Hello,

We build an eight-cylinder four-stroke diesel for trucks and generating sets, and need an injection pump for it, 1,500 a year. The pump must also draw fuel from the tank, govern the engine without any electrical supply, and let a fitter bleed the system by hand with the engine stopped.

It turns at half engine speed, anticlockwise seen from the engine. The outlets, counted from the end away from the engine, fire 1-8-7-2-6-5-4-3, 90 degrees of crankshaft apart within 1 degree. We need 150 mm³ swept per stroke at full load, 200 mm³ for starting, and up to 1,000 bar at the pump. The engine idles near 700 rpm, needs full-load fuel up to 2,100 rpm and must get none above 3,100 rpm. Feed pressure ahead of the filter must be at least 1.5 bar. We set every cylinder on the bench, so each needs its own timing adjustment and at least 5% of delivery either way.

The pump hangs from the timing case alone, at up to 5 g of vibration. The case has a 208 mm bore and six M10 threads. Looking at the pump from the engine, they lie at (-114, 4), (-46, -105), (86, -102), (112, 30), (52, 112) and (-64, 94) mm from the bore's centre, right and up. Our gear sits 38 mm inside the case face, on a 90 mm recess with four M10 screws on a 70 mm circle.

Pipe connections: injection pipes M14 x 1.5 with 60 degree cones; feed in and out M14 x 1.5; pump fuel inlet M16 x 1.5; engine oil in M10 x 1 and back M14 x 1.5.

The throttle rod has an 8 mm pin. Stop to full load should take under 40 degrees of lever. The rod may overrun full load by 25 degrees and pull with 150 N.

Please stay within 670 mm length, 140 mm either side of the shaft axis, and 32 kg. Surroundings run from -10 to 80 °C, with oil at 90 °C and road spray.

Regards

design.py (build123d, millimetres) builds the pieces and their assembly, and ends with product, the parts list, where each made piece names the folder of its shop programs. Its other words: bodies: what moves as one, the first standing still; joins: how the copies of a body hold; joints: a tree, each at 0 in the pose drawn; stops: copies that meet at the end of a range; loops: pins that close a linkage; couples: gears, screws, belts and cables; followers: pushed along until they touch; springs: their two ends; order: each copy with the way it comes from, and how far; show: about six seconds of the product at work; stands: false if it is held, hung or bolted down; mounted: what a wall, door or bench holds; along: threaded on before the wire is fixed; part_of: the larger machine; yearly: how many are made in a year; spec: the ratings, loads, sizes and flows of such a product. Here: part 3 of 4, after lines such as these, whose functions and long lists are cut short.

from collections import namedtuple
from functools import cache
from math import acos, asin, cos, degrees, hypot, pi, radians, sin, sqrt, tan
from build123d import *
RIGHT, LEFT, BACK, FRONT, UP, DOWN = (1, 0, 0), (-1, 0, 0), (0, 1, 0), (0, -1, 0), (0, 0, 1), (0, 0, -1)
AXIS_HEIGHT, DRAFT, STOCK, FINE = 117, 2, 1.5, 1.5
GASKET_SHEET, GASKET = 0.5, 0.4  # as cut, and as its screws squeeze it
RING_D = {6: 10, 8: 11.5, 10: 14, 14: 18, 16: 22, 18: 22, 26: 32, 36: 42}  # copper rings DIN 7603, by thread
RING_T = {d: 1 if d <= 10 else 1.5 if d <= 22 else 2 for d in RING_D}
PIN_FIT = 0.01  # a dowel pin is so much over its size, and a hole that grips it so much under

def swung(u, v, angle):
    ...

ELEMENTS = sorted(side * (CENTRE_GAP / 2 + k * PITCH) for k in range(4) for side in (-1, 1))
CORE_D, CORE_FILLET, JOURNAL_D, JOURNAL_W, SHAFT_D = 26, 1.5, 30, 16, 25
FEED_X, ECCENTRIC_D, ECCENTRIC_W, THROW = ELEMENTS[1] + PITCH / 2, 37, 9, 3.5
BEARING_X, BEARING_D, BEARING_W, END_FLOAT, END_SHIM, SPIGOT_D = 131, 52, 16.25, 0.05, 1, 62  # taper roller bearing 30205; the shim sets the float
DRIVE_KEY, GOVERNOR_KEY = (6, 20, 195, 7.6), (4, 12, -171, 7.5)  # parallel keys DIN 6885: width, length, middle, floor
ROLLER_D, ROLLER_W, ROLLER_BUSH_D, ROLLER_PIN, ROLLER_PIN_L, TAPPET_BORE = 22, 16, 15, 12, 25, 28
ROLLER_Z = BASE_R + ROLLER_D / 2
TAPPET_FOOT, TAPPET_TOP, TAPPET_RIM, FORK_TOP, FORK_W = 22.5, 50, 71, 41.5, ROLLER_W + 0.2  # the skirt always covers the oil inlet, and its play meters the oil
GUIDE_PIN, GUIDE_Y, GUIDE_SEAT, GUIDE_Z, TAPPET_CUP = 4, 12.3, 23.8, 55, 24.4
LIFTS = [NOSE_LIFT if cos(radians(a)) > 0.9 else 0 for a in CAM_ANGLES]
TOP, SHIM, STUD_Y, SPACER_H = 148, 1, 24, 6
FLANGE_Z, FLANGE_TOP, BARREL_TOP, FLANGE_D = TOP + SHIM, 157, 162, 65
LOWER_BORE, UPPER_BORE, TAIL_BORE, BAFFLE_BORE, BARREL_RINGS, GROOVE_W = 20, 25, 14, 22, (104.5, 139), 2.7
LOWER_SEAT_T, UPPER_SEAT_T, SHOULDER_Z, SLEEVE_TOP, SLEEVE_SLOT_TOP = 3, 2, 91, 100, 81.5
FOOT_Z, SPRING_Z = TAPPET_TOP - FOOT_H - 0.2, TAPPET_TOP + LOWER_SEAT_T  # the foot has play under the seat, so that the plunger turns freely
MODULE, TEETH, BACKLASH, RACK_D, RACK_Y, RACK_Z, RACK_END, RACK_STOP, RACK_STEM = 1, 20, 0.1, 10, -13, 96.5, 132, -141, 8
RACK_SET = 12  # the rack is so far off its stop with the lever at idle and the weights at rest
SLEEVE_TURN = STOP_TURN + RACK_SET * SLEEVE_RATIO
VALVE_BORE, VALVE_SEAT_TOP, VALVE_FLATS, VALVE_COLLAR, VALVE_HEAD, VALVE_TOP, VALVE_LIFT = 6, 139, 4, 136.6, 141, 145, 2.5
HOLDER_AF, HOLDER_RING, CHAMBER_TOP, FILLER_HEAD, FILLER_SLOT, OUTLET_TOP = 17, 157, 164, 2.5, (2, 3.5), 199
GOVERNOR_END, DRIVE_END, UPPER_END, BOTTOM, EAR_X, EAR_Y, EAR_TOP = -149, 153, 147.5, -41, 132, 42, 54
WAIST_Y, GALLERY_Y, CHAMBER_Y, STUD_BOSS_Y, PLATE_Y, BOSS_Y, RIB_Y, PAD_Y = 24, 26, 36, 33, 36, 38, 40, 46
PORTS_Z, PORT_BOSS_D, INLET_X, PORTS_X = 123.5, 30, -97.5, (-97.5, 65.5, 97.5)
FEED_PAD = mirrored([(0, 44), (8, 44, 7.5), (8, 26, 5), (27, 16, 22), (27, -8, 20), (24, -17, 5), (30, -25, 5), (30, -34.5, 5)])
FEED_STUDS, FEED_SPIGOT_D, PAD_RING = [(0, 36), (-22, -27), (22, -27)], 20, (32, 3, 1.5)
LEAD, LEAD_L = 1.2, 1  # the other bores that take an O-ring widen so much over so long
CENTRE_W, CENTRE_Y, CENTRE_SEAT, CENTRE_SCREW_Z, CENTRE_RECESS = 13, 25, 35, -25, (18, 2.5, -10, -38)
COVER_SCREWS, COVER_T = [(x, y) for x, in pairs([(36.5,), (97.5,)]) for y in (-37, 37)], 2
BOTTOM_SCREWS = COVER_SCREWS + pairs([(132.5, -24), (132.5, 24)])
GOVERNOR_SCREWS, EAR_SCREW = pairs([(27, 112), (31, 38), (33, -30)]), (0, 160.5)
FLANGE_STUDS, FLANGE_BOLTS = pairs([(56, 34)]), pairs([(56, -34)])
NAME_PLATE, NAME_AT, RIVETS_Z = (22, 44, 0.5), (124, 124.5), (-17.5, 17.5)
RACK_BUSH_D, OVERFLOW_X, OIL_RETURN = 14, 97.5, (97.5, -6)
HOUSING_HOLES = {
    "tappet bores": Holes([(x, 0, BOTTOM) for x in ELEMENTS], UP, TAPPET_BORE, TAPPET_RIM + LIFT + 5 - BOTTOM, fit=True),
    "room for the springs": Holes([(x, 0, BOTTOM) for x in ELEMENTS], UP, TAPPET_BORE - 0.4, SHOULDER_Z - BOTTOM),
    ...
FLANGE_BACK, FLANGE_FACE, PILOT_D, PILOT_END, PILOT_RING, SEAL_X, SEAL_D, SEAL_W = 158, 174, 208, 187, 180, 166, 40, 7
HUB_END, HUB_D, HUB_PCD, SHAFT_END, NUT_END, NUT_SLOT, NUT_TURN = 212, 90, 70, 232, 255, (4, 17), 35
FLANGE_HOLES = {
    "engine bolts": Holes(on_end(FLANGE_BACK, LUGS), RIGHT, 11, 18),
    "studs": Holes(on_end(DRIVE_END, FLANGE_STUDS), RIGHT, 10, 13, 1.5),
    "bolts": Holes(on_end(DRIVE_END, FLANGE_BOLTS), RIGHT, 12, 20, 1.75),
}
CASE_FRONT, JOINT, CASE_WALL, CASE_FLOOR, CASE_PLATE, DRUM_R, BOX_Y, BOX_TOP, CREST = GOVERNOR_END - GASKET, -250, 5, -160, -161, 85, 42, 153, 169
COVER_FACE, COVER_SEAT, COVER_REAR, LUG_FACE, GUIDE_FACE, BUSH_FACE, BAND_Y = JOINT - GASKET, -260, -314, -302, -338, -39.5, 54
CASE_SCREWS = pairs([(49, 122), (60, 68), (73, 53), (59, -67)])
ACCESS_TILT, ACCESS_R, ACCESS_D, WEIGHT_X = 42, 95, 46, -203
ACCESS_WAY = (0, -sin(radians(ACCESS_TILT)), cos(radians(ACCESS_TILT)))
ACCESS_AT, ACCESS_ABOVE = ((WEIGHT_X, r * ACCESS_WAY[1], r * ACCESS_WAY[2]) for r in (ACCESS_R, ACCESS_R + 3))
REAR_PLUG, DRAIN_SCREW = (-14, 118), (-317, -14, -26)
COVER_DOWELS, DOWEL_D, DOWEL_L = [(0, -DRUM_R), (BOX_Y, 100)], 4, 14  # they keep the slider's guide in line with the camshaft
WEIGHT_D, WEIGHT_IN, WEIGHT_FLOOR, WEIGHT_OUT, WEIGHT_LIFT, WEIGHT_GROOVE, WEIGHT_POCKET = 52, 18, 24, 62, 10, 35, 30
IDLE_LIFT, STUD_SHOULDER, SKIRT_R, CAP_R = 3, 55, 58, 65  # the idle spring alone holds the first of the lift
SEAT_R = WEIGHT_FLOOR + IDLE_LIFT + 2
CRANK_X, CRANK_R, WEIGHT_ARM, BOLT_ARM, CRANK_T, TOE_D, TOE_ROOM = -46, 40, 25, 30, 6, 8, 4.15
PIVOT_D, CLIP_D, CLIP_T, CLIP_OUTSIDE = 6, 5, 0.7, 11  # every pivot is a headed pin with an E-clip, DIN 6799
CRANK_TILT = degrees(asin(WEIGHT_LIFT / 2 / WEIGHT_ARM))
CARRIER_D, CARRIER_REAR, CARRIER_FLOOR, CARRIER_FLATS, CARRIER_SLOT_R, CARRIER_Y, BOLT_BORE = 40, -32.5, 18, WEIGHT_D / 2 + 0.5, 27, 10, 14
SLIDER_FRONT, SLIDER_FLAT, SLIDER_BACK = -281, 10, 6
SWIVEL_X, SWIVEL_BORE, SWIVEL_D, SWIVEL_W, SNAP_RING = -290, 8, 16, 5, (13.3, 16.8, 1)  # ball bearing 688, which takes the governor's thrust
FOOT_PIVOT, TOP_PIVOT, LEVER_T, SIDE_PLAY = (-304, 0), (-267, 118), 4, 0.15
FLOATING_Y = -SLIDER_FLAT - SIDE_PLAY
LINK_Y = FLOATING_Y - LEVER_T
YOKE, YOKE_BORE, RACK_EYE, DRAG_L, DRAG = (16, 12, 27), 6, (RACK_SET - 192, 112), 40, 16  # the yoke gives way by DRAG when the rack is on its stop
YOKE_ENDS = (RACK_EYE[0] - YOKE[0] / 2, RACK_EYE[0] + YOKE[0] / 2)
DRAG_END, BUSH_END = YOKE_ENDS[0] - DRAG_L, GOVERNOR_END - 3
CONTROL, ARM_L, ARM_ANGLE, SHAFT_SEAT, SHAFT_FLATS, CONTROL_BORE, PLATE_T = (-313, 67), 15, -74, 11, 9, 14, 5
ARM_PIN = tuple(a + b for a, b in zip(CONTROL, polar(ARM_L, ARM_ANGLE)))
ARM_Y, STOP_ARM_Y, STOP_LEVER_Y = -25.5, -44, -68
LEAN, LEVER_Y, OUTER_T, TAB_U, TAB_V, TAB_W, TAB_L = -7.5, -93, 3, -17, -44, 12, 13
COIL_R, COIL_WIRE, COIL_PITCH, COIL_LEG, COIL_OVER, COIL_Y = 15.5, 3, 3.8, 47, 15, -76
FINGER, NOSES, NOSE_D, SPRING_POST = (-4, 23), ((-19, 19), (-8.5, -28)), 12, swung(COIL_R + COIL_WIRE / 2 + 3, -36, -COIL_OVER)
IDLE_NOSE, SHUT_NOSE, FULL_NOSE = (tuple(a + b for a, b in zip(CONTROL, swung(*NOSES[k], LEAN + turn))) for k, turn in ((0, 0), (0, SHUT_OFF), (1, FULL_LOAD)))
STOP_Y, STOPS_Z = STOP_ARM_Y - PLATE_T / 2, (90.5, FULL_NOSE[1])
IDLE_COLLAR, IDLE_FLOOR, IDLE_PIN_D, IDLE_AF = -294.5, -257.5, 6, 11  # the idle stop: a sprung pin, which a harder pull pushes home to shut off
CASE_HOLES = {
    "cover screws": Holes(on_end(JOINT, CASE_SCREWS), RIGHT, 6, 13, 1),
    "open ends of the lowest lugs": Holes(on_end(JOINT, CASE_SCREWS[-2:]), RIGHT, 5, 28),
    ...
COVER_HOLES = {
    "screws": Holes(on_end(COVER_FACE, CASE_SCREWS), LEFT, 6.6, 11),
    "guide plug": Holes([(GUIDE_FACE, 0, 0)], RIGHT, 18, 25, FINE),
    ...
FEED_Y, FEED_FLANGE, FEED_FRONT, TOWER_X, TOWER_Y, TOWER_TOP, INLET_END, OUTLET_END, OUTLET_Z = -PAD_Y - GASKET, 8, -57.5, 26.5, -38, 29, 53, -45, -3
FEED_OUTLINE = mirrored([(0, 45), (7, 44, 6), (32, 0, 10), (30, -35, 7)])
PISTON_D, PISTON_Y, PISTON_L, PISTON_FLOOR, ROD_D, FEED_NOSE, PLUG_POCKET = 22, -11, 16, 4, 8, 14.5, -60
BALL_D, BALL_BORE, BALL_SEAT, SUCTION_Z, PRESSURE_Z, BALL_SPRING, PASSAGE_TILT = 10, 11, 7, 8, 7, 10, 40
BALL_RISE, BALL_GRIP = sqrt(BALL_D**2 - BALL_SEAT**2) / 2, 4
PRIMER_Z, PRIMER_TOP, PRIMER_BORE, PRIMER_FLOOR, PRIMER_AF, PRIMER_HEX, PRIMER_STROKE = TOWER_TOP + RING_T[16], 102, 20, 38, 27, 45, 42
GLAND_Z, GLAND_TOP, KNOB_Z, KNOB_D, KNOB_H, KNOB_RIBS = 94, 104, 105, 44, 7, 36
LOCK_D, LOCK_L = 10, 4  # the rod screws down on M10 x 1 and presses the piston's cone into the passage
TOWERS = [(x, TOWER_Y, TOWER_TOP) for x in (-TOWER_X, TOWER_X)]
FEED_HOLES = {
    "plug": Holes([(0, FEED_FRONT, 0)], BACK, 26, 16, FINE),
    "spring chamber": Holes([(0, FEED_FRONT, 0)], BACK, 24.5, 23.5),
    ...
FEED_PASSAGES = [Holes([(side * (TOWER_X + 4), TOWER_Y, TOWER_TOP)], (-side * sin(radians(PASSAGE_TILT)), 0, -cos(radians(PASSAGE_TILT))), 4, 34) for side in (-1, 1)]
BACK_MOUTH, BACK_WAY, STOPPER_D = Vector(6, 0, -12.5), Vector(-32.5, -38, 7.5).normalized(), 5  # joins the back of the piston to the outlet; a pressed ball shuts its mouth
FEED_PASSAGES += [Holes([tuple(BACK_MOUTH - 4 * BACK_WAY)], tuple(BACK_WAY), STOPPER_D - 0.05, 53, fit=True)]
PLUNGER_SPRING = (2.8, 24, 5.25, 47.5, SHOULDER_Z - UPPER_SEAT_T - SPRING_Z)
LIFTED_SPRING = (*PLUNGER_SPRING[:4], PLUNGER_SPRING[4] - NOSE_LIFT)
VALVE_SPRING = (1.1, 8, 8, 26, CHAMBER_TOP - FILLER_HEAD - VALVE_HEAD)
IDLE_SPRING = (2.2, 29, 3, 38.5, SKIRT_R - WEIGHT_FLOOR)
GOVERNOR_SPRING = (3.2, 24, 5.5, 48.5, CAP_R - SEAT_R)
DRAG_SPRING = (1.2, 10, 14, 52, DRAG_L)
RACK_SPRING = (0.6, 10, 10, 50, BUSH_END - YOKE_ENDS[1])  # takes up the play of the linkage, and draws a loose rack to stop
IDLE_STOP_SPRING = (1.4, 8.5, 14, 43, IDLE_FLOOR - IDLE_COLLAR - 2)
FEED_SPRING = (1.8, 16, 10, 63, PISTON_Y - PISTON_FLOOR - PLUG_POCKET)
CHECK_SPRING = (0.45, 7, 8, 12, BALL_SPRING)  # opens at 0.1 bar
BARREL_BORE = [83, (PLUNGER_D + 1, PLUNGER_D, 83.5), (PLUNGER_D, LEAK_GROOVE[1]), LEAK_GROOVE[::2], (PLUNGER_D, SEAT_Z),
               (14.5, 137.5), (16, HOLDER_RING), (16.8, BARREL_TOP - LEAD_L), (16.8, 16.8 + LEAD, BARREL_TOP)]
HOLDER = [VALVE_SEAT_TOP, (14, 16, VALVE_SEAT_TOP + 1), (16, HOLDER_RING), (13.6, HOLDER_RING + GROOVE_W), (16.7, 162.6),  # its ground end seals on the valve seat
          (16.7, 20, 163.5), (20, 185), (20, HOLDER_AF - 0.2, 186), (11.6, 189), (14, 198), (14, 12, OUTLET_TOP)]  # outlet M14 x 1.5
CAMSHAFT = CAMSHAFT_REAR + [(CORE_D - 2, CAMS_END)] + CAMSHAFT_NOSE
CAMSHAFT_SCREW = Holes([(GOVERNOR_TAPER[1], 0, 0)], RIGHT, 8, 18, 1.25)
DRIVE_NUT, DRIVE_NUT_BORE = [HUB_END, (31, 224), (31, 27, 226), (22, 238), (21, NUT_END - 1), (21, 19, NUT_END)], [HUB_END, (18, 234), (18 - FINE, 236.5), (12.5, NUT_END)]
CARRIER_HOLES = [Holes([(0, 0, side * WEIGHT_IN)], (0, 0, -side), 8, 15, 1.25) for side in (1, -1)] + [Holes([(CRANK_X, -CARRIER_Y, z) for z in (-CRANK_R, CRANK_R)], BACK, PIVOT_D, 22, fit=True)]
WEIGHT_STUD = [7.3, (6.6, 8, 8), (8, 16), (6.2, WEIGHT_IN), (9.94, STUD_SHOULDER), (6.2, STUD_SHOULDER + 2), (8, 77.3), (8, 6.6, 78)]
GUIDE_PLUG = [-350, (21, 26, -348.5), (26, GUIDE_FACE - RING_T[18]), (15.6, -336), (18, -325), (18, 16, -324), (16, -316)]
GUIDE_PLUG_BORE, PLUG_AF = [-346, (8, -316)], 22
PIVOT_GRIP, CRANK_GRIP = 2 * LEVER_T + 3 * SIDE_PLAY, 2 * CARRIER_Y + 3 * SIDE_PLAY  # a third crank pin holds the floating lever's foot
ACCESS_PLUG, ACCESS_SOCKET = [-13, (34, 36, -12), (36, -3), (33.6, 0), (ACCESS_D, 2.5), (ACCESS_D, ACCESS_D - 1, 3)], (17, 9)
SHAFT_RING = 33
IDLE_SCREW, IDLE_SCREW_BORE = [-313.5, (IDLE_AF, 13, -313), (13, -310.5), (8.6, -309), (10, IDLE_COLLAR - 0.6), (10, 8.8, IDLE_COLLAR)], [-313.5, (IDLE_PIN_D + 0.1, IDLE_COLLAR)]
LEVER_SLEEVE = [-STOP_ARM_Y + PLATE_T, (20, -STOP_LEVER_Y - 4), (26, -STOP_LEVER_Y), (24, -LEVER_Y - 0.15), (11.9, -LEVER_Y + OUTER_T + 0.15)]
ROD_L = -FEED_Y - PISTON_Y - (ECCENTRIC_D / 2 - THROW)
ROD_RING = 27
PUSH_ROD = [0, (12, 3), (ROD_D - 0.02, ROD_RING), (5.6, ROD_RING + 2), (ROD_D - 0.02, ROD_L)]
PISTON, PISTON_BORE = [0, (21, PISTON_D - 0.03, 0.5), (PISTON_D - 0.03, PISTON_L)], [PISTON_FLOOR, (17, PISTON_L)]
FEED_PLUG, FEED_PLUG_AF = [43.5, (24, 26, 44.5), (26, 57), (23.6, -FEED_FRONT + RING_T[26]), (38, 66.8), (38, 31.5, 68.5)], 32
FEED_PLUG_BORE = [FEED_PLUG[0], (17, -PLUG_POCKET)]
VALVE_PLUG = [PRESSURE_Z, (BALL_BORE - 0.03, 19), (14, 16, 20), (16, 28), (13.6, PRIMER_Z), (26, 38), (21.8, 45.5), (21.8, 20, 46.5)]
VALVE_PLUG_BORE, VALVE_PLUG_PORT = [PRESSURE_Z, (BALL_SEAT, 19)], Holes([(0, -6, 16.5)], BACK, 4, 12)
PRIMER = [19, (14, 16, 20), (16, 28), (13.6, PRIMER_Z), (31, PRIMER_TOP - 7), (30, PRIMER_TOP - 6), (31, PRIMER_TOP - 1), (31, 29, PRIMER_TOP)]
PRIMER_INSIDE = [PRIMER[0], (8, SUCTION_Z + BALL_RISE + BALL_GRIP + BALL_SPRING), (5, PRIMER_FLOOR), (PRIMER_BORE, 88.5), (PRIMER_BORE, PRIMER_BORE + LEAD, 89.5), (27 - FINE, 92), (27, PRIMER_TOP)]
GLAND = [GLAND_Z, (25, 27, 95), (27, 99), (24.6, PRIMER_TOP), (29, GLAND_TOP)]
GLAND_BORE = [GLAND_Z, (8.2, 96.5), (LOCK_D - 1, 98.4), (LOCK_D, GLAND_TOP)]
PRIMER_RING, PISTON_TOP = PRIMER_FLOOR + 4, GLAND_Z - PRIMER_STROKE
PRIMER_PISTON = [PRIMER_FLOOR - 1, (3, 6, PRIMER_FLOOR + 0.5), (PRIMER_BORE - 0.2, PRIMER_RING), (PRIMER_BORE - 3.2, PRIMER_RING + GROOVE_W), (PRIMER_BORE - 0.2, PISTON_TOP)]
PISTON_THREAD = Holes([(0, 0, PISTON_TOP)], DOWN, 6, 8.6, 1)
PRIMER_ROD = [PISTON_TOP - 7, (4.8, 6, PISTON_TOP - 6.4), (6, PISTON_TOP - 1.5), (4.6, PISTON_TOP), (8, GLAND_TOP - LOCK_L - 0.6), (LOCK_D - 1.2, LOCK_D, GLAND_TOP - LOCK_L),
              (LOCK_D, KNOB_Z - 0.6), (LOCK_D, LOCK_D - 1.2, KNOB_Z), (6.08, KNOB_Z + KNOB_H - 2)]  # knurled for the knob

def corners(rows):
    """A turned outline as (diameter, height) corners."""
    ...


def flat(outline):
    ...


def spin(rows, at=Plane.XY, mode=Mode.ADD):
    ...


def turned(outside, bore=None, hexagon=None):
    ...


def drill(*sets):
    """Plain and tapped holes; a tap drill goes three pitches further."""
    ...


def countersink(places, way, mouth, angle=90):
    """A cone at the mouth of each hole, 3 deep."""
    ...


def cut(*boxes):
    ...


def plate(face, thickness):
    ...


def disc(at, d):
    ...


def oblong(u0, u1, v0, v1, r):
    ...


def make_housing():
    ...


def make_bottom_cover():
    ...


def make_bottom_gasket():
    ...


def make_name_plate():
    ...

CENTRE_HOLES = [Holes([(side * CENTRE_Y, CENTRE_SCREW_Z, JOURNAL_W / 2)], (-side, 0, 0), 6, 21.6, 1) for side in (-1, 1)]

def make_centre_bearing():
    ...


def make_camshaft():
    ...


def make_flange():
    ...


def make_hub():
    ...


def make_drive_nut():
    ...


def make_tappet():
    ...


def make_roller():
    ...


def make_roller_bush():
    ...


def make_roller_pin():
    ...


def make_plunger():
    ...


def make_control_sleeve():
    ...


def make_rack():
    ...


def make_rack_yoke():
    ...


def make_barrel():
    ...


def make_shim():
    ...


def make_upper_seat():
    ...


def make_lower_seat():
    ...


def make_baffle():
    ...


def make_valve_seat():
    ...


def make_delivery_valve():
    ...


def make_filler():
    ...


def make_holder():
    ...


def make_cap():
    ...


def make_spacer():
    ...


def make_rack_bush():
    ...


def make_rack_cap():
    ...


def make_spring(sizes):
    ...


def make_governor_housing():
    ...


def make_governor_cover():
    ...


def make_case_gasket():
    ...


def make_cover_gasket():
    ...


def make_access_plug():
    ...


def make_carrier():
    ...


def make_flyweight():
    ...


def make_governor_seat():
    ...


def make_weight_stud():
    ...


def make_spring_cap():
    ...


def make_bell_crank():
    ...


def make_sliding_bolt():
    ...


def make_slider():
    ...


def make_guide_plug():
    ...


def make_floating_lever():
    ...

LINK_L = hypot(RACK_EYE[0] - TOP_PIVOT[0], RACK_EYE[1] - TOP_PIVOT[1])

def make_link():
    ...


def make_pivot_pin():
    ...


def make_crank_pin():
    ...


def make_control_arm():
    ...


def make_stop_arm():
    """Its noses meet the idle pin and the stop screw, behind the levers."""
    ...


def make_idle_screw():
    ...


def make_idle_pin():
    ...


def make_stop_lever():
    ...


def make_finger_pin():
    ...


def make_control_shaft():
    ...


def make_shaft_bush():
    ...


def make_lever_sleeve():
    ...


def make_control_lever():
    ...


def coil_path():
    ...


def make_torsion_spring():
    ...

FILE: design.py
# Feed pump
@cache
def feed_casting():
    with BuildPart() as part:
        lean = 45 * tan(radians(DRAFT))
        extrude(Plane.XZ.offset(-4) * flat(FEED_OUTLINE), 16)
        extrude(Plane.YZ * flat([(3.5, 0), (3.5 - lean, 45), (-10.5 + lean, 45), (-10.5, 0), (-10.5 + lean, -45), (3.5 - lean, -45)]), 40, both=True, mode=Mode.INTERSECT)
        spin([-FEED_NOSE - 3, (FEED_SPIGOT_D + 4, FEED_SPIGOT_D + 5, 0), (36, 42, 20), (42, -FEED_FRONT + 3)], Plane.XZ)
        for side, end in ((-1, OUTLET_END), (1, INLET_END)):
            tower = [(0, -17), (15, -17, 5), (16, 0), (14.5, TOWER_TOP + 2), (0, TOWER_TOP + 2)]
            revolve(Plane.XZ.offset(-TOWER_Y) * flat(tower).moved(Pos(side * TOWER_X, 0)), Axis((side * TOWER_X, TOWER_Y, 0), UP))
            spin([0, (31, 26, abs(end) + 3)], Plane((0, TOWER_Y, 0), x_dir=BACK, z_dir=(side, 0, 0)))
        extrude(Plane.XY * oblong(-TOWER_X, TOWER_X, TOWER_Y - 11, TOWER_Y + 11, 3), TOWER_TOP - 3, taper=DRAFT)
        extrude(oblong(-TOWER_X, 0, TOWER_Y, -16, 5), 14, both=True, taper=DRAFT)  # metal round the back passage
        extrude(oblong(OUTLET_END - 2, INLET_END + 2, FEED_FRONT - 2, FEED_NOSE + 2, 1), 50, both=True, taper=DRAFT, mode=Mode.INTERSECT)
    return part.part


def make_feed_body():
    with BuildPart() as part:
        add(feed_casting())
        spin([-FEED_NOSE, (FEED_SPIGOT_D - 0.05, 0), (200, -FEED_FRONT)], Plane.XZ, Mode.INTERSECT)
        cut(((-50, 50), (-60, -18), (TOWER_TOP, 40)), ((INLET_END, 60), (-60, -18), (-20, 20)), ((-60, OUTLET_END), (-60, -18), (-20, 20)))
        drill(*FEED_HOLES.values(), *FEED_PASSAGES)
        countersink([(0, FEED_NOSE, 0)], FRONT, ROD_D + LEAD, 60)
    return part.part


def make_feed_gasket():
    return plate(flat(FEED_PAD) - [disc((0, 0), FEED_SPIGOT_D + 0.4), *(disc(at, 6.6) for at in FEED_STUDS)], GASKET_SHEET)


def make_push_rod():
    return turned(PUSH_ROD)

def make_feed_piston():
    return turned(PISTON, PISTON_BORE)


def make_feed_plug():
    return turned(FEED_PLUG, FEED_PLUG_BORE, FEED_PLUG_AF)


def make_valve_plug():
    with BuildPart() as part:
        add(turned(VALVE_PLUG, VALVE_PLUG_BORE, PLUG_AF))
        drill(VALVE_PLUG_PORT)
    return part.part


def make_primer_barrel():
    with BuildPart() as part:
        add(turned(PRIMER, PRIMER_INSIDE))
        with BuildSketch(Plane.XY.offset(PRIMER_Z)):
            Circle(20)
            RegularPolygon(PRIMER_AF / 2, 6, major_radius=False, mode=Mode.SUBTRACT)
        extrude(amount=PRIMER_HEX - PRIMER_Z, mode=Mode.SUBTRACT)
    return part.part


def make_primer_gland():
    return turned(GLAND, GLAND_BORE)


def make_primer_piston():
    with BuildPart() as part:
        spin(PRIMER_PISTON)
        drill(PISTON_THREAD)
    return part.part


def make_primer_rod():
    return turned(PRIMER_ROD)


def make_knob():
    with BuildPart() as part:
        with BuildSketch():
            Circle(KNOB_D / 2)
            with PolarLocations(KNOB_D / 2 + 0.7, KNOB_RIBS, 180 / KNOB_RIBS):
                Circle(1.3, mode=Mode.SUBTRACT)
        extrude(amount=KNOB_H - 1, taper=1)
        spin([KNOB_H - 1, (KNOB_D - 2, KNOB_D - 8, KNOB_H)])
        add(turned([0, (KNOB_D - 5, KNOB_D - 5.5, KNOB_H - 2.5)], [0, (11, 11.5, KNOB_H - 2.5)]), mode=Mode.SUBTRACT)
        spin([0, (6, KNOB_H - 2)], mode=Mode.SUBTRACT)
    return part.part


# Standard parts
def hexagon(af, z0, z1):
    return turned([z0, (af, af * 1.16, z0 + af * 0.06), (af * 1.16, z1 - af * 0.06), (af * 1.16, af, z1)], hexagon=af)


def make_rod(d, length):
    return turned([-length, (d - 1.2, d, 0.6 - length), (d, 0)])


def make_cap_screw(d, length, head, af):
    with BuildPart() as part:
        add(make_rod(d, length))
        spin([0, (head, 0.9 * d), (head, head - 0.2 * d, d)])
        add(hexagon(af, 0.45 * d, d + 1), mode=Mode.SUBTRACT)
    return part.part


def make_pan_screw(length):
    with BuildPart() as part:
        add(make_rod(6, length))
        revolve(Plane.XZ * flat([(0, 0), (6, 0), (6, 4.6, 2.6), (0, 4.6)]), Axis.Z)
        cut(((-3, 3), (-0.6, 0.6), (2.2, 5)), ((-0.6, 0.6), (-3, 3), (2.2, 5)))
    return part.part


def make_washer_screw():
    with BuildPart() as part:
        add([Pos(0, 0, 1.6) * make_pan_screw(14), turned([0, (12, 1.6)])])
    return part.part


def make_bolt(d, length, af, high):
    with BuildPart() as part:
        add([make_rod(d, length), hexagon(af, 0, high)])
    return part.part


def make_nut(d, af, high):
    with BuildPart() as part:
        add(hexagon(af, 0, high))
        spin([0, (d, high)], mode=Mode.SUBTRACT)
    return part.part


def make_lock_nut(d, af, high, top):
    with BuildPart() as part:
        add([make_nut(d, af, high), turned([high, (0.94 * af, 0.8 * af, top)], [high, (d, top)])])
    return part.part


def make_shoulder_screw():
    with BuildPart() as part:
        spin([-31, (4.8, 6, -30.4), (6, -20), (7.98, 0), (13, 5.5)])
        add(hexagon(4, 2.2, 7), mode=Mode.SUBTRACT)
    return part.part


def make_guide_screw():
    with BuildPart() as part:
        add([turned([-12, (GUIDE_PIN, -8.75), (6, 0)]), hexagon(8, 0, 5)])
    return part.part


def make_ring(bore, outside, high):
    return turned([0, (outside, high)], [0, (bore, high)])


def make_copper_ring(d):
    return make_ring(d + 0.2, RING_D[d], RING_T[d])


def make_dowel(d, length):
    return turned([0, (0.8 * d, d + PIN_FIT, 0.1 * d), (d + PIN_FIT, length - 0.1 * d), (d + PIN_FIT, 0.8 * d, length)])


def make_split_ring(bore, outside, high, gap):
    with BuildPart() as part:
        add(make_ring(bore, outside, high))
        cut(((0, outside), (-gap / 2, gap / 2), (0, high)))
    return part.part


def make_o_ring(bore, cord):
    with BuildPart() as part:
        Torus((bore + cord) / 2, cord / 2)
    return part.part


def make_ball(d):
    with BuildPart() as part:
        Sphere(d / 2)
    return part.part


def make_key(width, length, x, floor):
    with BuildPart() as part:
        with BuildSketch(Plane((x, 0, floor))):
            SlotOverall(length, width)
        extrude(amount=width)
    return part.part


def make_bearing_cone():
    return turned([0, (34, 2), (46.9, 41.9, 15)], [0, (SHAFT_D, 15)])


def make_bearing_cup():
    return turned([3.25, (BEARING_D, BEARING_W)], [3.25, (46.45, 41.45, BEARING_W)])


def make_collar_plug(d, length, collar, af, high):
    with BuildPart() as part:
        add([make_rod(d, length), turned([0, (collar, 4)]), hexagon(af, 3, high)])
    return part.part


def at(x, y, z, way=UP, turn=0):
    """A place in the pump, with a piece's own z along way."""
    across = UP if abs(way[0]) > 0.9 else RIGHT
    return Location(Plane((x, y, z + AXIS_HEIGHT), x_dir=across, z_dir=way)) * Rot(0, 0, turn)


def across(x):
    return Location(Plane((x, 0, AXIS_HEIGHT), x_dir=BACK, z_dir=RIGHT))


def feed(x, y, z, way=UP, turn=0):
    return at(FEED_X + x, FEED_Y + y, z, way, turn)


def lever(y, u=0, v=0):
    return at(CONTROL[0], y, CONTROL[1], FRONT, LEAN) * Pos(u, v)


def copies(piece, places):
    return [place * piece for place in places]


def row(z=0, lifted=False, turn=0):
    return [at(x, 0, z + lift * lifted, turn=turn) for x, lift in zip(ELEMENTS, LIFTS)]


def studs(z):
    return [at(x, y, z) for x in ELEMENTS for y in (-STUD_Y, STUD_Y)]


def weights(r):
    return [at(WEIGHT_X, 0, 0) * Rot(angle, 0, 0) * Pos(0, 0, r) for angle in (0, 180)]


UNDER_COVER = BOTTOM - GASKET - COVER_T
SUCTION_BALL, PRESSURE_BALL = SUCTION_Z + BALL_RISE, PRESSURE_Z - BALL_RISE
LINK_ANGLE = degrees(asin((RACK_EYE[1] - TOP_PIVOT[1]) / LINK_L))
PIVOT_X = WEIGHT_X + CRANK_X
CRANK_PINS = [at(PIVOT_X, -CARRIER_Y - SIDE_PLAY, z, BACK) for z in (CRANK_R, -CRANK_R)] + [at(FOOT_PIVOT[0], LINK_Y - SIDE_PLAY, FOOT_PIVOT[1], BACK)]
PIVOT_PINS = [at(x, LINK_Y - LEVER_T - 2 * SIDE_PLAY, z, BACK) for x, z in (TOP_PIVOT, RACK_EYE)]
CLIPS = [pin * Pos(0, 0, grip) for pins, grip in ((CRANK_PINS, CRANK_GRIP), (PIVOT_PINS, PIVOT_GRIP)) for pin in pins] + [at(SWIVEL_X, 0, 0, LEFT, -90)]

if __name__ == "__main__":
    assembly = Compound(children=[
        at(0, 0, 0) * make_housing(),  # Housing-1
        at(NAME_AT[0], -PLATE_Y, NAME_AT[1], FRONT) * make_name_plate(),  # Name plate-1
        *copies(turned([-5, (2.05, 0), (3.6, 2, 1.1)]), [at(NAME_AT[0], -PLATE_Y - NAME_PLATE[2], NAME_AT[1] + z, FRONT) for z in RIVETS_Z]),  # Drive rivet
        at(0, 0, BOTTOM - GASKET) * make_bottom_gasket(),  # Bottom gasket-1
        at(0, 0, UNDER_COVER) * make_bottom_cover(),  # Bottom cover-1
        *copies(make_washer_screw(), [at(x, y, UNDER_COVER, DOWN) for x, y in BOTTOM_SCREWS]),  # Bottom screw
        at(OVERFLOW_X, BOSS_Y, PORTS_Z, BACK) * make_copper_ring(14),  # Overflow seal-1
        at(OVERFLOW_X, BOSS_Y + RING_T[14], PORTS_Z, BACK) * make_collar_plug(14, 12, 19, 17, 20),  # Overflow valve-1
        at(0, 0, 0) * make_camshaft(),  # Camshaft-1
        at(BEARING_X, 0, 0, LEFT) * make_ring(SHAFT_D + 0.1, 35, END_SHIM),  # End shim-1
        *copies(make_bearing_cone(), [at(-BEARING_X, 0, 0, LEFT), at(BEARING_X, 0, 0, RIGHT)]),  # Bearing cone
        *copies(make_bearing_cup(), [at(-BEARING_X, 0, 0, LEFT), at(BEARING_X + END_FLOAT, 0, 0, RIGHT)]),  # Bearing cup
        across(-JOURNAL_W / 2) * make_centre_bearing(),  # Centre bearing-1
        *copies(make_copper_ring(8), [at(0, side * CENTRE_SEAT, CENTRE_SCREW_Z, (0, side, 0)) for side in (-1, 1)]),  # Centre seal
        *copies(make_shoulder_screw(), [at(0, side * (CENTRE_SEAT + RING_T[8]), CENTRE_SCREW_Z, (0, side, 0)) for side in (-1, 1)]),  # Centre screw
        at(0, 0, 0) * make_flange(),  # Mounting flange-1
        at(145 + GROOVE_W / 2, 0, 0, RIGHT) * make_o_ring(58, 2),  # Flange O-ring-1
        at(PILOT_RING + 2, 0, 0, RIGHT) * make_o_ring(203, 3),  # Pilot O-ring-1
        at(SEAL_X, 0, 0, RIGHT) * make_ring(SHAFT_D - 0.3, SEAL_D + 0.1, SEAL_W),  # Shaft seal-1
        *copies(make_rod(10, 45), [at(DRIVE_END + 12 - 45, y, z, LEFT) for y, z in FLANGE_STUDS]),  # Flange stud
        *copies(make_ring(10.5, 20, 2), [at(EAR_X, y, z, LEFT) for y, z in FLANGE_STUDS]),  # Flange washer
        *copies(make_nut(10, 16, 8.4), [at(EAR_X - 2, y, z, LEFT) for y, z in FLANGE_STUDS]),  # Flange nut
        *copies(make_ring(13, 24, 2.5), [at(EAR_X, y, z, LEFT) for y, z in FLANGE_BOLTS]),  # Bolt washer
        *copies(make_bolt(12, 40, 18, 7.5), [at(EAR_X - 2.5, y, z, LEFT) for y, z in FLANGE_BOLTS]),  # Flange bolt
        at(0, 0, 0) * make_key(*DRIVE_KEY),  # Drive key-1
        at(0, 0, 0) * make_key(*GOVERNOR_KEY),  # Governor key-1
        at(0, 0, 0, RIGHT) * make_hub(),  # Drive hub-1
        at(0, 0, 0, RIGHT, 90 - NUT_TURN) * make_drive_nut(),  # Drive nut-1
        *copies(make_tappet(), row(lifted=True)),  # Tappet
        *copies(make_roller(), [at(x - ROLLER_W / 2, 0, ROLLER_Z + lift, RIGHT) for x, lift in zip(ELEMENTS, LIFTS)]),  # Roller
        *copies(make_roller_bush(), [at(x - ROLLER_W / 2, 0, ROLLER_Z + lift, RIGHT) for x, lift in zip(ELEMENTS, LIFTS)]),  # Roller bush
        *copies(make_roller_pin(), [at(x - ROLLER_PIN_L / 2, 0, ROLLER_Z + lift, RIGHT) for x, lift in zip(ELEMENTS, LIFTS)]),  # Roller pin
        *copies(make_copper_ring(6), [at(x, GUIDE_SEAT, GUIDE_Z, BACK) for x in ELEMENTS]),  # Guide screw seal
        *copies(make_guide_screw(), [at(x, GUIDE_SEAT + RING_T[6], GUIDE_Z, BACK) for x in ELEMENTS]),  # Guide screw
        *copies(make_plunger(), row(lifted=True, turn=SLEEVE_TURN)),  # Plunger
        *copies(make_lower_seat(), row(TAPPET_TOP, lifted=True)),  # Lower seat
        *copies(make_spring(PLUNGER_SPRING), [place for place, lift in zip(row(SPRING_Z), LIFTS) if not lift]),  # Plunger spring
        *copies(make_spring(LIFTED_SPRING), [place for place, lift in zip(row(SPRING_Z, lifted=True), LIFTS) if lift]),  # Lifted plunger spring
        *copies(make_upper_seat(), row(SHOULDER_Z - UPPER_SEAT_T)),  # Upper seat
        *copies(make_control_sleeve(), row(turn=SLEEVE_TURN)),  # Control sleeve
        *copies(make_shim(), row(TOP)),  # Timing shim
        *copies(make_barrel(), row()),  # Barrel
        *copies(make_baffle(), row()),  # Baffle sleeve
        *copies(make_o_ring(16.5, 2), row(BARREL_RINGS[0] + GROOVE_W / 2)),  # Lower O-ring
        *copies(make_o_ring(21.5, 2), row(BARREL_RINGS[1] + GROOVE_W / 2)),  # Upper O-ring
        *copies(make_valve_seat(), row()),  # Valve seat
        *copies(make_delivery_valve(), row()),  # Delivery valve
        *copies(make_spring(VALVE_SPRING), row(VALVE_HEAD)),  # Valve spring
        *copies(make_filler(), row()),  # Filler piece
        *copies(make_holder(), row()),  # Valve holder
        *copies(make_o_ring(13.5, 2), row(HOLDER_RING + GROOVE_W / 2)),  # Holder O-ring
        *copies(make_cap(), row()),  # Transport cap
        *copies(make_rod(8, 40), studs(TOP - 16 + 40)),  # Barrel stud
        *copies(make_spacer(), studs(FLANGE_TOP)),  # Stud spacer
        *copies(make_nut(8, 13, 6.8), studs(FLANGE_TOP + SPACER_H)),  # Barrel nut
        at(RACK_SET, RACK_Y, RACK_Z) * make_rack(),  # Rack-1
        at(RACK_STOP, RACK_Y, RACK_Z, LEFT) * make_rack_bush(),  # Rack bush-1
        at(UPPER_END - 20, RACK_Y, RACK_Z, RIGHT) * make_rack_cap(),  # Rack cap-1
        at(RACK_EYE[0], RACK_Y, RACK_Z) * make_rack_yoke(),  # Rack yoke-1
        at(BUSH_END, RACK_Y, RACK_Z, LEFT) * make_spring(RACK_SPRING),  # Rack spring-1
        at(YOKE_ENDS[0], RACK_Y, RACK_Z, LEFT) * make_spring(DRAG_SPRING),  # Drag spring-1
        at(DRAG_END, RACK_Y, RACK_Z, LEFT) * make_ring(5.3, 10, 1),  # Drag washer-1
        at(DRAG_END - 1, RACK_Y, RACK_Z, LEFT) * make_lock_nut(5, 8, 4.7, 6.2),  # Drag nut-1
        across(CASE_FRONT) * make_case_gasket(),  # Governor gasket-1
        at(0, 0, 0) * make_governor_housing(),  # Governor housing-1
        *copies(make_cap_screw(6, 20, 10, 5), [at(CASE_FLOOR, y, z, LEFT) for y, z in GOVERNOR_SCREWS] + [at(CASE_PLATE, *EAR_SCREW, LEFT)]),  # Governor screw
        at(*ACCESS_AT, ACCESS_WAY) * Pos(0, 0, -1 - RING_T[36]) * make_copper_ring(36),  # Access seal-1
        at(*ACCESS_AT, ACCESS_WAY) * Pos(0, 0, -1) * make_access_plug(),  # Access plug-1
        across(COVER_FACE) * make_cover_gasket(),  # Cover gasket-1

        at(0, 0, 0) * make_governor_cover(),  # Governor cover-1
        *copies(make_cap_screw(6, 20, 10, 5), [at(COVER_SEAT, y, z, LEFT) for y, z in CASE_SCREWS]),  # Cover screw
        *copies(make_dowel(DOWEL_D, DOWEL_L), [at(JOINT + DOWEL_L / 2, y, z, LEFT) for y, z in COVER_DOWELS]),  # Cover dowel
        at(COVER_REAR - 1, *REAR_PLUG, LEFT) * make_copper_ring(18),  # Rear plug seal-1
        at(COVER_REAR - 1 - RING_T[18], *REAR_PLUG, LEFT) * make_collar_plug(18, 12, 23, 17, 12),  # Rear plug-1
        at(*DRAIN_SCREW, LEFT) * make_copper_ring(6),  # Drain seal-1
        at(*DRAIN_SCREW, LEFT) * Pos(0, 0, RING_T[6]) * make_pan_screw(10),  # Drain screw-1
        at(GUIDE_FACE, 0, 0, LEFT) * make_copper_ring(18),  # Guide seal-1
        at(0, 0, 0, RIGHT) * make_guide_plug(),  # Guide plug-1
        at(WEIGHT_X, 0, 0) * make_carrier(),  # Weight carrier-1
        at(WEIGHT_X + CARRIER_FLOOR, 0, 0, LEFT) * make_cap_screw(8, 20, 13, 6),  # Carrier screw-1
        *copies(make_weight_stud(), weights(0)),  # Weight stud
        *copies(make_flyweight(), weights(0)),  # Flyweight
        *copies(make_spring(IDLE_SPRING), weights(WEIGHT_FLOOR)),  # Idle spring
        *copies(make_governor_seat(), weights(0)),  # Governor seat
        *copies(make_spring(GOVERNOR_SPRING), weights(SEAT_R)),  # Governor spring
        *copies(make_spring_cap(), weights(0)),  # Spring cap
        *copies(make_lock_nut(8, 13, 6.8, 9.2), weights(CAP_R + 3)),  # Adjusting nut
        *copies(make_bell_crank(), [place * Pos(CRANK_X, CRANK_T / 2, 0) * Rot(90, 0, -CRANK_TILT) for place in weights(CRANK_R)]),  # Bell crank
        *copies(make_crank_pin(), CRANK_PINS),  # Crank pin
        at(0, 0, 0, RIGHT) * make_sliding_bolt(),  # Sliding bolt-1
        at(0, 0, 0, RIGHT, 180) * make_slider(),  # Slider-1
        at(SWIVEL_X, 0, 0, RIGHT) * make_ring(SWIVEL_BORE, 10.6, SWIVEL_W),  # Swivel inner ring-1
        at(SWIVEL_X, 0, 0, RIGHT) * make_ring(11, SWIVEL_D, SWIVEL_W),  # Swivel outer ring-1
        at(SWIVEL_X + SWIVEL_W, 0, 0, RIGHT) * make_split_ring(*SNAP_RING, 4),  # Snap ring-1
        at(0, FLOATING_Y, 0, FRONT) * make_floating_lever(),  # Floating lever-1
        at(TOP_PIVOT[0], LINK_Y - SIDE_PLAY, TOP_PIVOT[1], FRONT, LINK_ANGLE) * make_link(),  # Rack link-1
        *copies(make_pivot_pin(), PIVOT_PINS),  # Pivot pin
        *copies(make_split_ring(CLIP_D, CLIP_OUTSIDE, CLIP_T, 0.85 * CLIP_D), CLIPS),  # E-clip
        lever(0) * make_shaft_bush(),  # Shaft bush-1
        lever(0) * make_control_shaft(),  # Control shaft-1
        lever(-SHAFT_RING - 1) * make_o_ring(11.5, 1.5),  # Shaft O-ring-1
        lever(ARM_Y + PLATE_T) * make_control_arm(),  # Control arm-1
        at(ARM_PIN[0], -SLIDER_FLAT - 0.2, ARM_PIN[1], FRONT) * make_dowel(6, 16),  # Arm pin-1
        lever(ARM_Y + PLATE_T + 4) * make_nut(8, 13, 4),  # Arm nut-1
        lever(STOP_ARM_Y) * make_stop_arm(),  # Stop arm-1
        lever(STOP_LEVER_Y) * make_stop_lever(),  # Stop lever-1
        lever(0, *FINGER) * make_finger_pin(),  # Finger pin-1
        lever(STOP_LEVER_Y + 1, *SPRING_POST) * make_dowel(6, 14),  # Spring post-1
        lever(0) * make_lever_sleeve(),  # Lever sleeve-1
        lever(COIL_Y) * make_torsion_spring(),  # Torsion spring-1
        lever(LEVER_Y) * make_control_lever(),  # Control lever-1
        lever(-LEVER_SLEEVE[-1][-1]) * make_ring(8.4, 16, 1.6),  # Lever washer-1
        lever(-LEVER_SLEEVE[-1][-1] - 1.6) * make_nut(8, 13, 6.8),  # Lever nut-1
        at(FULL_NOSE[0] + NOSE_D / 2 + 4, STOP_Y, STOPS_Z[1], LEFT) * make_bolt(6, 16, 10, 4),  # Stop screw-1
        at(LUG_FACE, STOP_Y, STOPS_Z[1], LEFT) * make_nut(6, 10, 3),  # Lock nut-1
        at(0, STOP_Y, STOPS_Z[0], RIGHT) * make_idle_screw(),  # Idle screw-1
        at(LUG_FACE, STOP_Y, STOPS_Z[0], LEFT) * make_nut(10, 16, 5),  # Idle nut-1
        at(0, STOP_Y, STOPS_Z[0], RIGHT) * make_idle_pin(),  # Idle pin-1
        at(IDLE_FLOOR, STOP_Y, STOPS_Z[0], LEFT) * make_spring(IDLE_STOP_SPRING),  # Idle stop spring-1
        at(FEED_X, -PAD_Y, 0, FRONT) * make_feed_gasket(),  # Feed gasket-1
        feed(0, 0, 0) * make_feed_body(),  # Feed body-1
        *copies(make_rod(6, 25), [at(FEED_X + x, 9.5 - PAD_Y - 25, z, FRONT) for x, z in FEED_STUDS]),  # Feed stud
        *copies(make_nut(6, 10, 5.2), [feed(x, -FEED_FLANGE, z, FRONT) for x, z in FEED_STUDS]),  # Feed nut
        feed(0, PISTON_Y + ROD_L, 0, FRONT) * make_push_rod(),  # Push rod-1
        feed(0, PISTON_Y + ROD_L - ROD_RING - 1, 0, FRONT) * make_o_ring(5.5, 1.5),  # Rod O-ring-1
        feed(*BACK_MOUTH + 4.5 * BACK_WAY) * make_ball(STOPPER_D),  # Stopper ball-1
        feed(0, PISTON_Y, 0, FRONT) * make_feed_piston(),  # Feed piston-1
        feed(0, PISTON_Y - PISTON_FLOOR, 0, FRONT) * make_spring(FEED_SPRING),  # Feed spring-1
        feed(0, FEED_FRONT, 0, FRONT) * make_copper_ring(26),  # Feed plug seal-1
        feed(0, 0, 0, FRONT, 25) * make_feed_plug(),  # Feed plug-1
        *copies(make_ball(BALL_D), [feed(-TOWER_X, TOWER_Y, PRESSURE_BALL), feed(TOWER_X, TOWER_Y, SUCTION_BALL)]),  # Check ball
        *copies(make_spring(CHECK_SPRING), [feed(-TOWER_X, TOWER_Y, PRESSURE_BALL - BALL_GRIP - BALL_SPRING), feed(TOWER_X, TOWER_Y, SUCTION_BALL + BALL_GRIP)]),  # Check spring
        *copies(make_copper_ring(16), [feed(*tower) for tower in TOWERS]),  # Tower seal
        feed(-TOWER_X, TOWER_Y, 0, turn=30) * make_valve_plug(),  # Valve plug-1
        feed(TOWER_X, TOWER_Y, 0) * make_primer_barrel(),  # Primer barrel-1
        feed(TOWER_X, TOWER_Y, 0) * make_primer_gland(),  # Primer gland-1
        feed(TOWER_X, TOWER_Y, 0) * make_primer_piston(),  # Primer piston-1
        feed(TOWER_X, TOWER_Y, PRIMER_RING + GROOVE_W / 2) * make_o_ring(16.5, 2),  # Primer O-ring-1
        feed(TOWER_X, TOWER_Y, 0) * make_primer_rod(),  # Primer rod-1
        feed(TOWER_X, TOWER_Y, KNOB_Z) * make_knob(),  # Primer knob-1
    ])


def point(x, y, z):
    return [x, y, z + AXIS_HEIGHT]


def one(*names):
    return [f"{name}-1" for name in names]


def every(name, count=8):
    return [f"{name}-{k + 1}" for k in range(count)]


def thread(d, rows, male=True, way=UP):
    """The thread on a turned outline."""
    span = [z for size, z in corners(rows) if size == d]
    return {"male": male, "d": d, "pitch": {5: 0.8, 6: 1, 8: 1.25, 10: 1}.get(d, FINE), "from": [v * span[0] for v in way], "to": [v * span[-1] for v in way]}


def tapped(*sets):
    return [{"male": False, "d": h.d, "pitch": h.pitch, "from": p, "to": [a + h.depth * b for a, b in zip(p, h.way)]} for h in sets if h.pitch for p in h.places]


def put(names, way, travel, **more):
    return {"put": [names] if isinstance(names, str) else names, "from": way, "travel": travel, **more}


def group(name, first, *steps):
    return {"group": name, "steps": [{"put": [first]}, *steps]}


def joint(name, kind, on, moves, where, axis, span=None, **more):
    return {"name": name, "type": kind, "on": on, "moves": moves, "at": point(*where), "axis": axis, **({"range": span} if span else {}), **more}


def spring(copy, a, start, b, end):
    return {"copy": copy, "from": [a, point(*start)], "to": [b, point(*end)]}


MADE = {
    ("aluminium A356", "aluminium"): ["Housing", "Governor housing", "Governor cover"],
    ("aluminium 6061-T6", "aluminium"): ["Centre bearing", "Primer barrel", "Primer gland"],
    ("aluminium 5052-H32", "#e8e8e4 paint"): ["Name plate"],
    ("cast iron", "#4a3530 paint"): ["Mounting flange"],
    ("cast iron", "#1c1c1c paint"): ["Feed body"],
    ("case-hardening steel 16MnCr5", "steel"): ["Camshaft", "Tappet", "Control sleeve", "Baffle sleeve", "Sliding bolt", "Feed piston", "Bell crank", "Pivot pin", "Crank pin"],
    ("case-hardening steel 16MnCr5", "blackened steel"): ["Barrel"],
    ("bearing steel 100Cr6", "steel"): ["Plunger", "Roller", "Roller pin", "Valve seat", "Delivery valve", "Push rod"],
    ("alloy steel 42CrMo4", "steel"): ["Rack", "Weight carrier", "Weight stud", "Slider"],
    ("alloy steel 42CrMo4", "#a08a4a zinc steel"): ["Valve holder"],
    ("alloy steel 42CrMo4", "blackened steel"): ["Drive hub", "Drive nut"],
    ("steel C45", "steel"): ["Lower seat", "Upper seat", "Rack yoke"],
    ("free-cutting steel 11SMnPb30", "steel"): ["Flyweight", "Governor seat", "Spring cap", "Primer piston"],
    ("free-cutting steel 11SMnPb30", "zinc steel"): ["Control shaft", "Primer rod", "Guide plug", "Idle screw", "Idle pin"],
    ("free-cutting steel 11SMnPb30", "#c8a04a zinc steel"): ["Feed plug"],
    ("free-cutting steel 11SMnPb30", "#a8a078 zinc steel"): ["Valve plug"],
    ("free-cutting steel 11SMnPb30", "#857044 zinc steel"): ["Access plug"],
    ("cold-heading steel C10C", "steel"): ["Filler piece"],
    ("sintered steel", "blackened steel"): ["Stud spacer"],
    ("mild steel S235", "steel"): ["Floating lever", "Rack link", "Control arm"],
    ("structural steel S355", "#a8a078 zinc steel"): ["Stop arm", "Lever sleeve", "Stop lever", "Finger pin"],
    ("steel DC01", "#a8a078 zinc steel"): ["Control lever", "Bottom cover"],
    ("steel DC01", "blackened steel"): ["Timing shim"],
    ("brass C360", "brass"): ["Rack bush", "Rack cap", "Shaft bush"],
    ("phosphor bronze", "bronze"): ["Roller bush"],
    ("spring steel", "blackened steel"): ["Plunger spring", "Lifted plunger spring", "Valve spring", "Idle spring", "Governor spring", "Drag spring", "Rack spring", "Idle stop spring", "Feed spring", "Check spring", "Torsion spring"],
    ("rubber NBR", "black rubber"): ["Bottom gasket", "Governor gasket", "Cover gasket", "Feed gasket"],
    ("HDPE", "#7d6a48 plastic"): ["Transport cap"],
    ("PA6-GF30", "#b5ad85 plastic"): ["Primer knob"],
}
STANDARD = {  # studs, the carrier screw, the weight studs, the primer piston and the control shaft's nuts go on with thread-locking compound, which no join names
    "Flange stud": "ROD M10x45", "Flange washer": "ISO7089 M10", "Flange nut": "ISO4032 M10",
    "Bolt washer": "ISO7089 M12", "Flange bolt": "ISO4017 M12x40", "Drag washer": "ISO7089 M5", "Drag nut": "ISO7040 M5", "Barrel stud": "ROD M8x40", "Barrel nut": "ISO4032 M8",
    "Governor screw": "ISO4762 M6x20", "Cover screw": "ISO4762 M6x20", "Drain screw": "ISO7045 M6x10", "Carrier screw": "ISO4762 M8x20", "Adjusting nut": "ISO7040 M8",
    "Arm nut": "ISO4035 M8", "Lever washer": "ISO7089 M8", "Lever nut": "ISO4032 M8",
    "Stop screw": "ISO4017 M6x16", "Lock nut": "ISO4035 M6", "Feed stud": "ROD M6x25", "Feed nut": "ISO4032 M6", "Check ball": "BALL 10", "Stopper ball": "BALL 5",
    "Idle nut": "ISO4035 M10x1", "E-clip": "DIN6799 5", "Swivel inner ring": "BEARING 688", "Swivel outer ring": "BEARING 688",
}
DOWELS = {"Arm pin": "6x16", "Spring post": "6x14", "Cover dowel": "4x14"}
O_RINGS = {"Lower O-ring": "16.5x2", "Upper O-ring": "21.5x2", "Holder O-ring": "13.5x2", "Flange O-ring": "58x2", "Pilot O-ring": "203x3", "Shaft O-ring": "11.5x1.5", "Rod O-ring": "5.5x1.5", "Primer O-ring": "16.5x2"}
COPPER_RINGS = {"Overflow seal": 14, "Centre seal": 8, "Guide screw seal": 6, "Drain seal": 6, "Access seal": 36, "Rear plug seal": 18, "Guide seal": 18, "Feed plug seal": 26, "Tower seal": 16}
pieces = {name: {"folder": name.lower().replace(" ", "_"), "material": material, "finish": finish} for (material, finish), names in MADE.items() for name in names}
pieces |= {name: {"bought": size} for name, size in STANDARD.items()}
pieces |= {name: {"bought": f"ORING {size}", "material": "rubber FKM"} for name, size in O_RINGS.items()}
pieces |= {name: {"bought": f"copper sealing ring DIN 7603 {d}x{RING_D[d]}x{RING_T[d]}", "material": "copper", "finish": "copper"} for name, d in COPPER_RINGS.items()}
pieces |= {name: {"bought": f"hardened dowel pin ISO 8734 {size}", "material": "steel", "finish": "steel"} for name, size in DOWELS.items()}
pieces |= {name: {"bought": size, "material": "steel", "finish": "steel"} for name, size in {
    "Bearing cone": "taper roller bearing 30205", "Bearing cup": "taper roller bearing 30205", "End shim": "shim ring DIN 988 25x35x1", "Drive rivet": "grooved drive stud ISO 8746 2x5",
    "Drive key": "parallel key DIN 6885 A 6x6x20", "Governor key": "parallel key DIN 6885 A 4x4x12", "Centre screw": "shoulder screw ISO 7379 8x20", "Guide screw": "dog point screw DIN 561 M6x12",
    "Overflow valve": "overflow valve M14x1.5, 1.5 bar", "Rear plug": "screw plug DIN 910 M18x1.5", "Snap ring": "snap ring for bores SB 16"}.items()}
pieces["Bottom screw"] = {"bought": "pan head screw with captive washer ISO 10644 M6x14", "material": "steel", "finish": "zinc steel"}
pieces["Shaft seal"] = {"bought": "radial shaft seal DIN 3760 25x40x7 FKM", "material": "rubber FKM", "finish": "black rubber"}
pieces["Transport cap"]["flexible"] = pieces["Snap ring"]["flexible"] = True

for name, threads in {
    "Bottom screw": [thread(6, [1.6 - 14, (6, 0)])], "Centre screw": [thread(6, [-31, (6, -20)])], "Guide screw": [thread(6, [-8.75, (6, 0)])], "Centre bearing": tapped(*CENTRE_HOLES), "Mounting flange": tapped(*FLANGE_HOLES.values()),
    "Overflow valve": [thread(14, [-12, (14, 0)])], "Rear plug": [thread(18, [-12, (18, 0)])], "Housing": tapped(*HOUSING_HOLES.values()),
    "Barrel": [thread(16, BARREL_BORE, False)], "Valve holder": [thread(16, HOLDER)], "Camshaft": [thread(18, CAMSHAFT, way=RIGHT), *tapped(CAMSHAFT_SCREW)], "Drive nut": [thread(18, DRIVE_NUT_BORE, False)],
    "Governor housing": tapped(*CASE_HOLES.values()), "Access plug": [thread(36, ACCESS_PLUG)], "Governor cover": tapped(*COVER_HOLES.values()), "Guide plug": [thread(18, GUIDE_PLUG)],
    "Weight carrier": tapped(*CARRIER_HOLES), "Weight stud": [thread(8, WEIGHT_STUD[:3]), thread(8, [WEIGHT_STUD[5][1], *WEIGHT_STUD[6:]])], "Feed body": tapped(*FEED_HOLES.values()), "Feed plug": [thread(26, FEED_PLUG)],
    "Valve plug": [thread(16, VALVE_PLUG)], "Primer barrel": [thread(16, PRIMER), thread(27, PRIMER_INSIDE, False)], "Primer gland": [thread(27, GLAND), thread(LOCK_D, GLAND_BORE, False)],
    "Primer rod": [thread(6, PRIMER_ROD), thread(LOCK_D, PRIMER_ROD)], "Primer piston": tapped(PISTON_THREAD), "Idle screw": [thread(10, IDLE_SCREW)],
}.items():
    pieces[name]["threads"] = threads

CYLINDERS = [(k + 1, x, lift) for k, (x, lift) in enumerate(zip(ELEMENTS, LIFTS))]
PLUNGER_SPRINGS = [f"{'Lifted plunger' if lift else 'Plunger'} spring-{LIFTS[:n].count(lift)}" for n, x, lift in CYLINDERS]
SIDES = ((1, 1), (2, -1))
WEIGHT_TOE, BOLT_TOE = (swung(*arm, -CRANK_TILT) for arm in ((WEIGHT_ARM, 0), (0, -BOLT_ARM)))
PRIMER_AT, PRESSURE_AT = ((FEED_X + x, FEED_Y + TOWER_Y) for x in (TOWER_X, -TOWER_X))
COIL_TIPS = [tuple((lever(COIL_Y) * Pos(tip)).position) for tip in (coil_path()[0] @ 0, coil_path()[-1] @ 1)]

product = {
    "name": "Eight-cylinder inline diesel injection pump", "yearly": 1500, "pieces": pieces,
    "stands": False, "mounted": ["Mounting flange-1"], "part_of": "diesel engine",
    "bodies": {
        "frame": ["Housing-1"],
        "camshaft": one("Camshaft", "Drive hub", "Drive nut", "Drive key", "Governor key", "End shim", "Weight carrier", "Carrier screw")
        + [c for name in ("Bearing cone", "Weight stud", "Spring cap", "Adjusting nut", "Crank pin", "E-clip", "Idle spring") for c in every(name, 2)],
        **{f"{body} {n}": [f"{name}-{n}" for name in names] for n, *_ in CYLINDERS for body, names in (
            ("tappet", ("Tappet", "Roller", "Roller bush", "Roller pin", "Lower seat")),
            ("sleeve", ("Control sleeve",)), ("plunger", ("Plunger",)), ("valve", ("Delivery valve",)), ("cap", ("Transport cap",)))},
        **{f"{body} {n}": [f"{name}-{n}" for name in names] for n in (1, 2) for body, *names in (
            ("weight", "Flyweight"), ("seat", "Governor seat", "Governor spring"), ("crank", "Bell crank"), ("ball", "Check ball"))},
        "bolt": ["Sliding bolt-1", "Swivel inner ring-1", "E-clip-6"], "slider": one("Slider", "Swivel outer ring", "Snap ring") + ["Crank pin-3", "E-clip-3"],
        "floating lever": ["Floating lever-1", "Pivot pin-1", "E-clip-4"], "link": ["Rack link-1"], "idle pin": ["Idle pin-1"],
        "yoke": ["Rack yoke-1", "Pivot pin-2", "E-clip-5"], "rack": one("Rack", "Drag spring", "Drag washer", "Drag nut"),
        "control": one("Control shaft", "Shaft O-ring", "Control arm", "Arm pin", "Arm nut", "Stop arm", "Stop lever", "Finger pin", "Spring post", "Lever sleeve", "Torsion spring", "Lever washer", "Lever nut"),
        "lever": ["Control lever-1"], "push rod": one("Push rod", "Rod O-ring"), "feed piston": ["Feed piston-1"], "primer": one("Primer piston", "Primer O-ring", "Primer rod", "Primer knob"),
    },
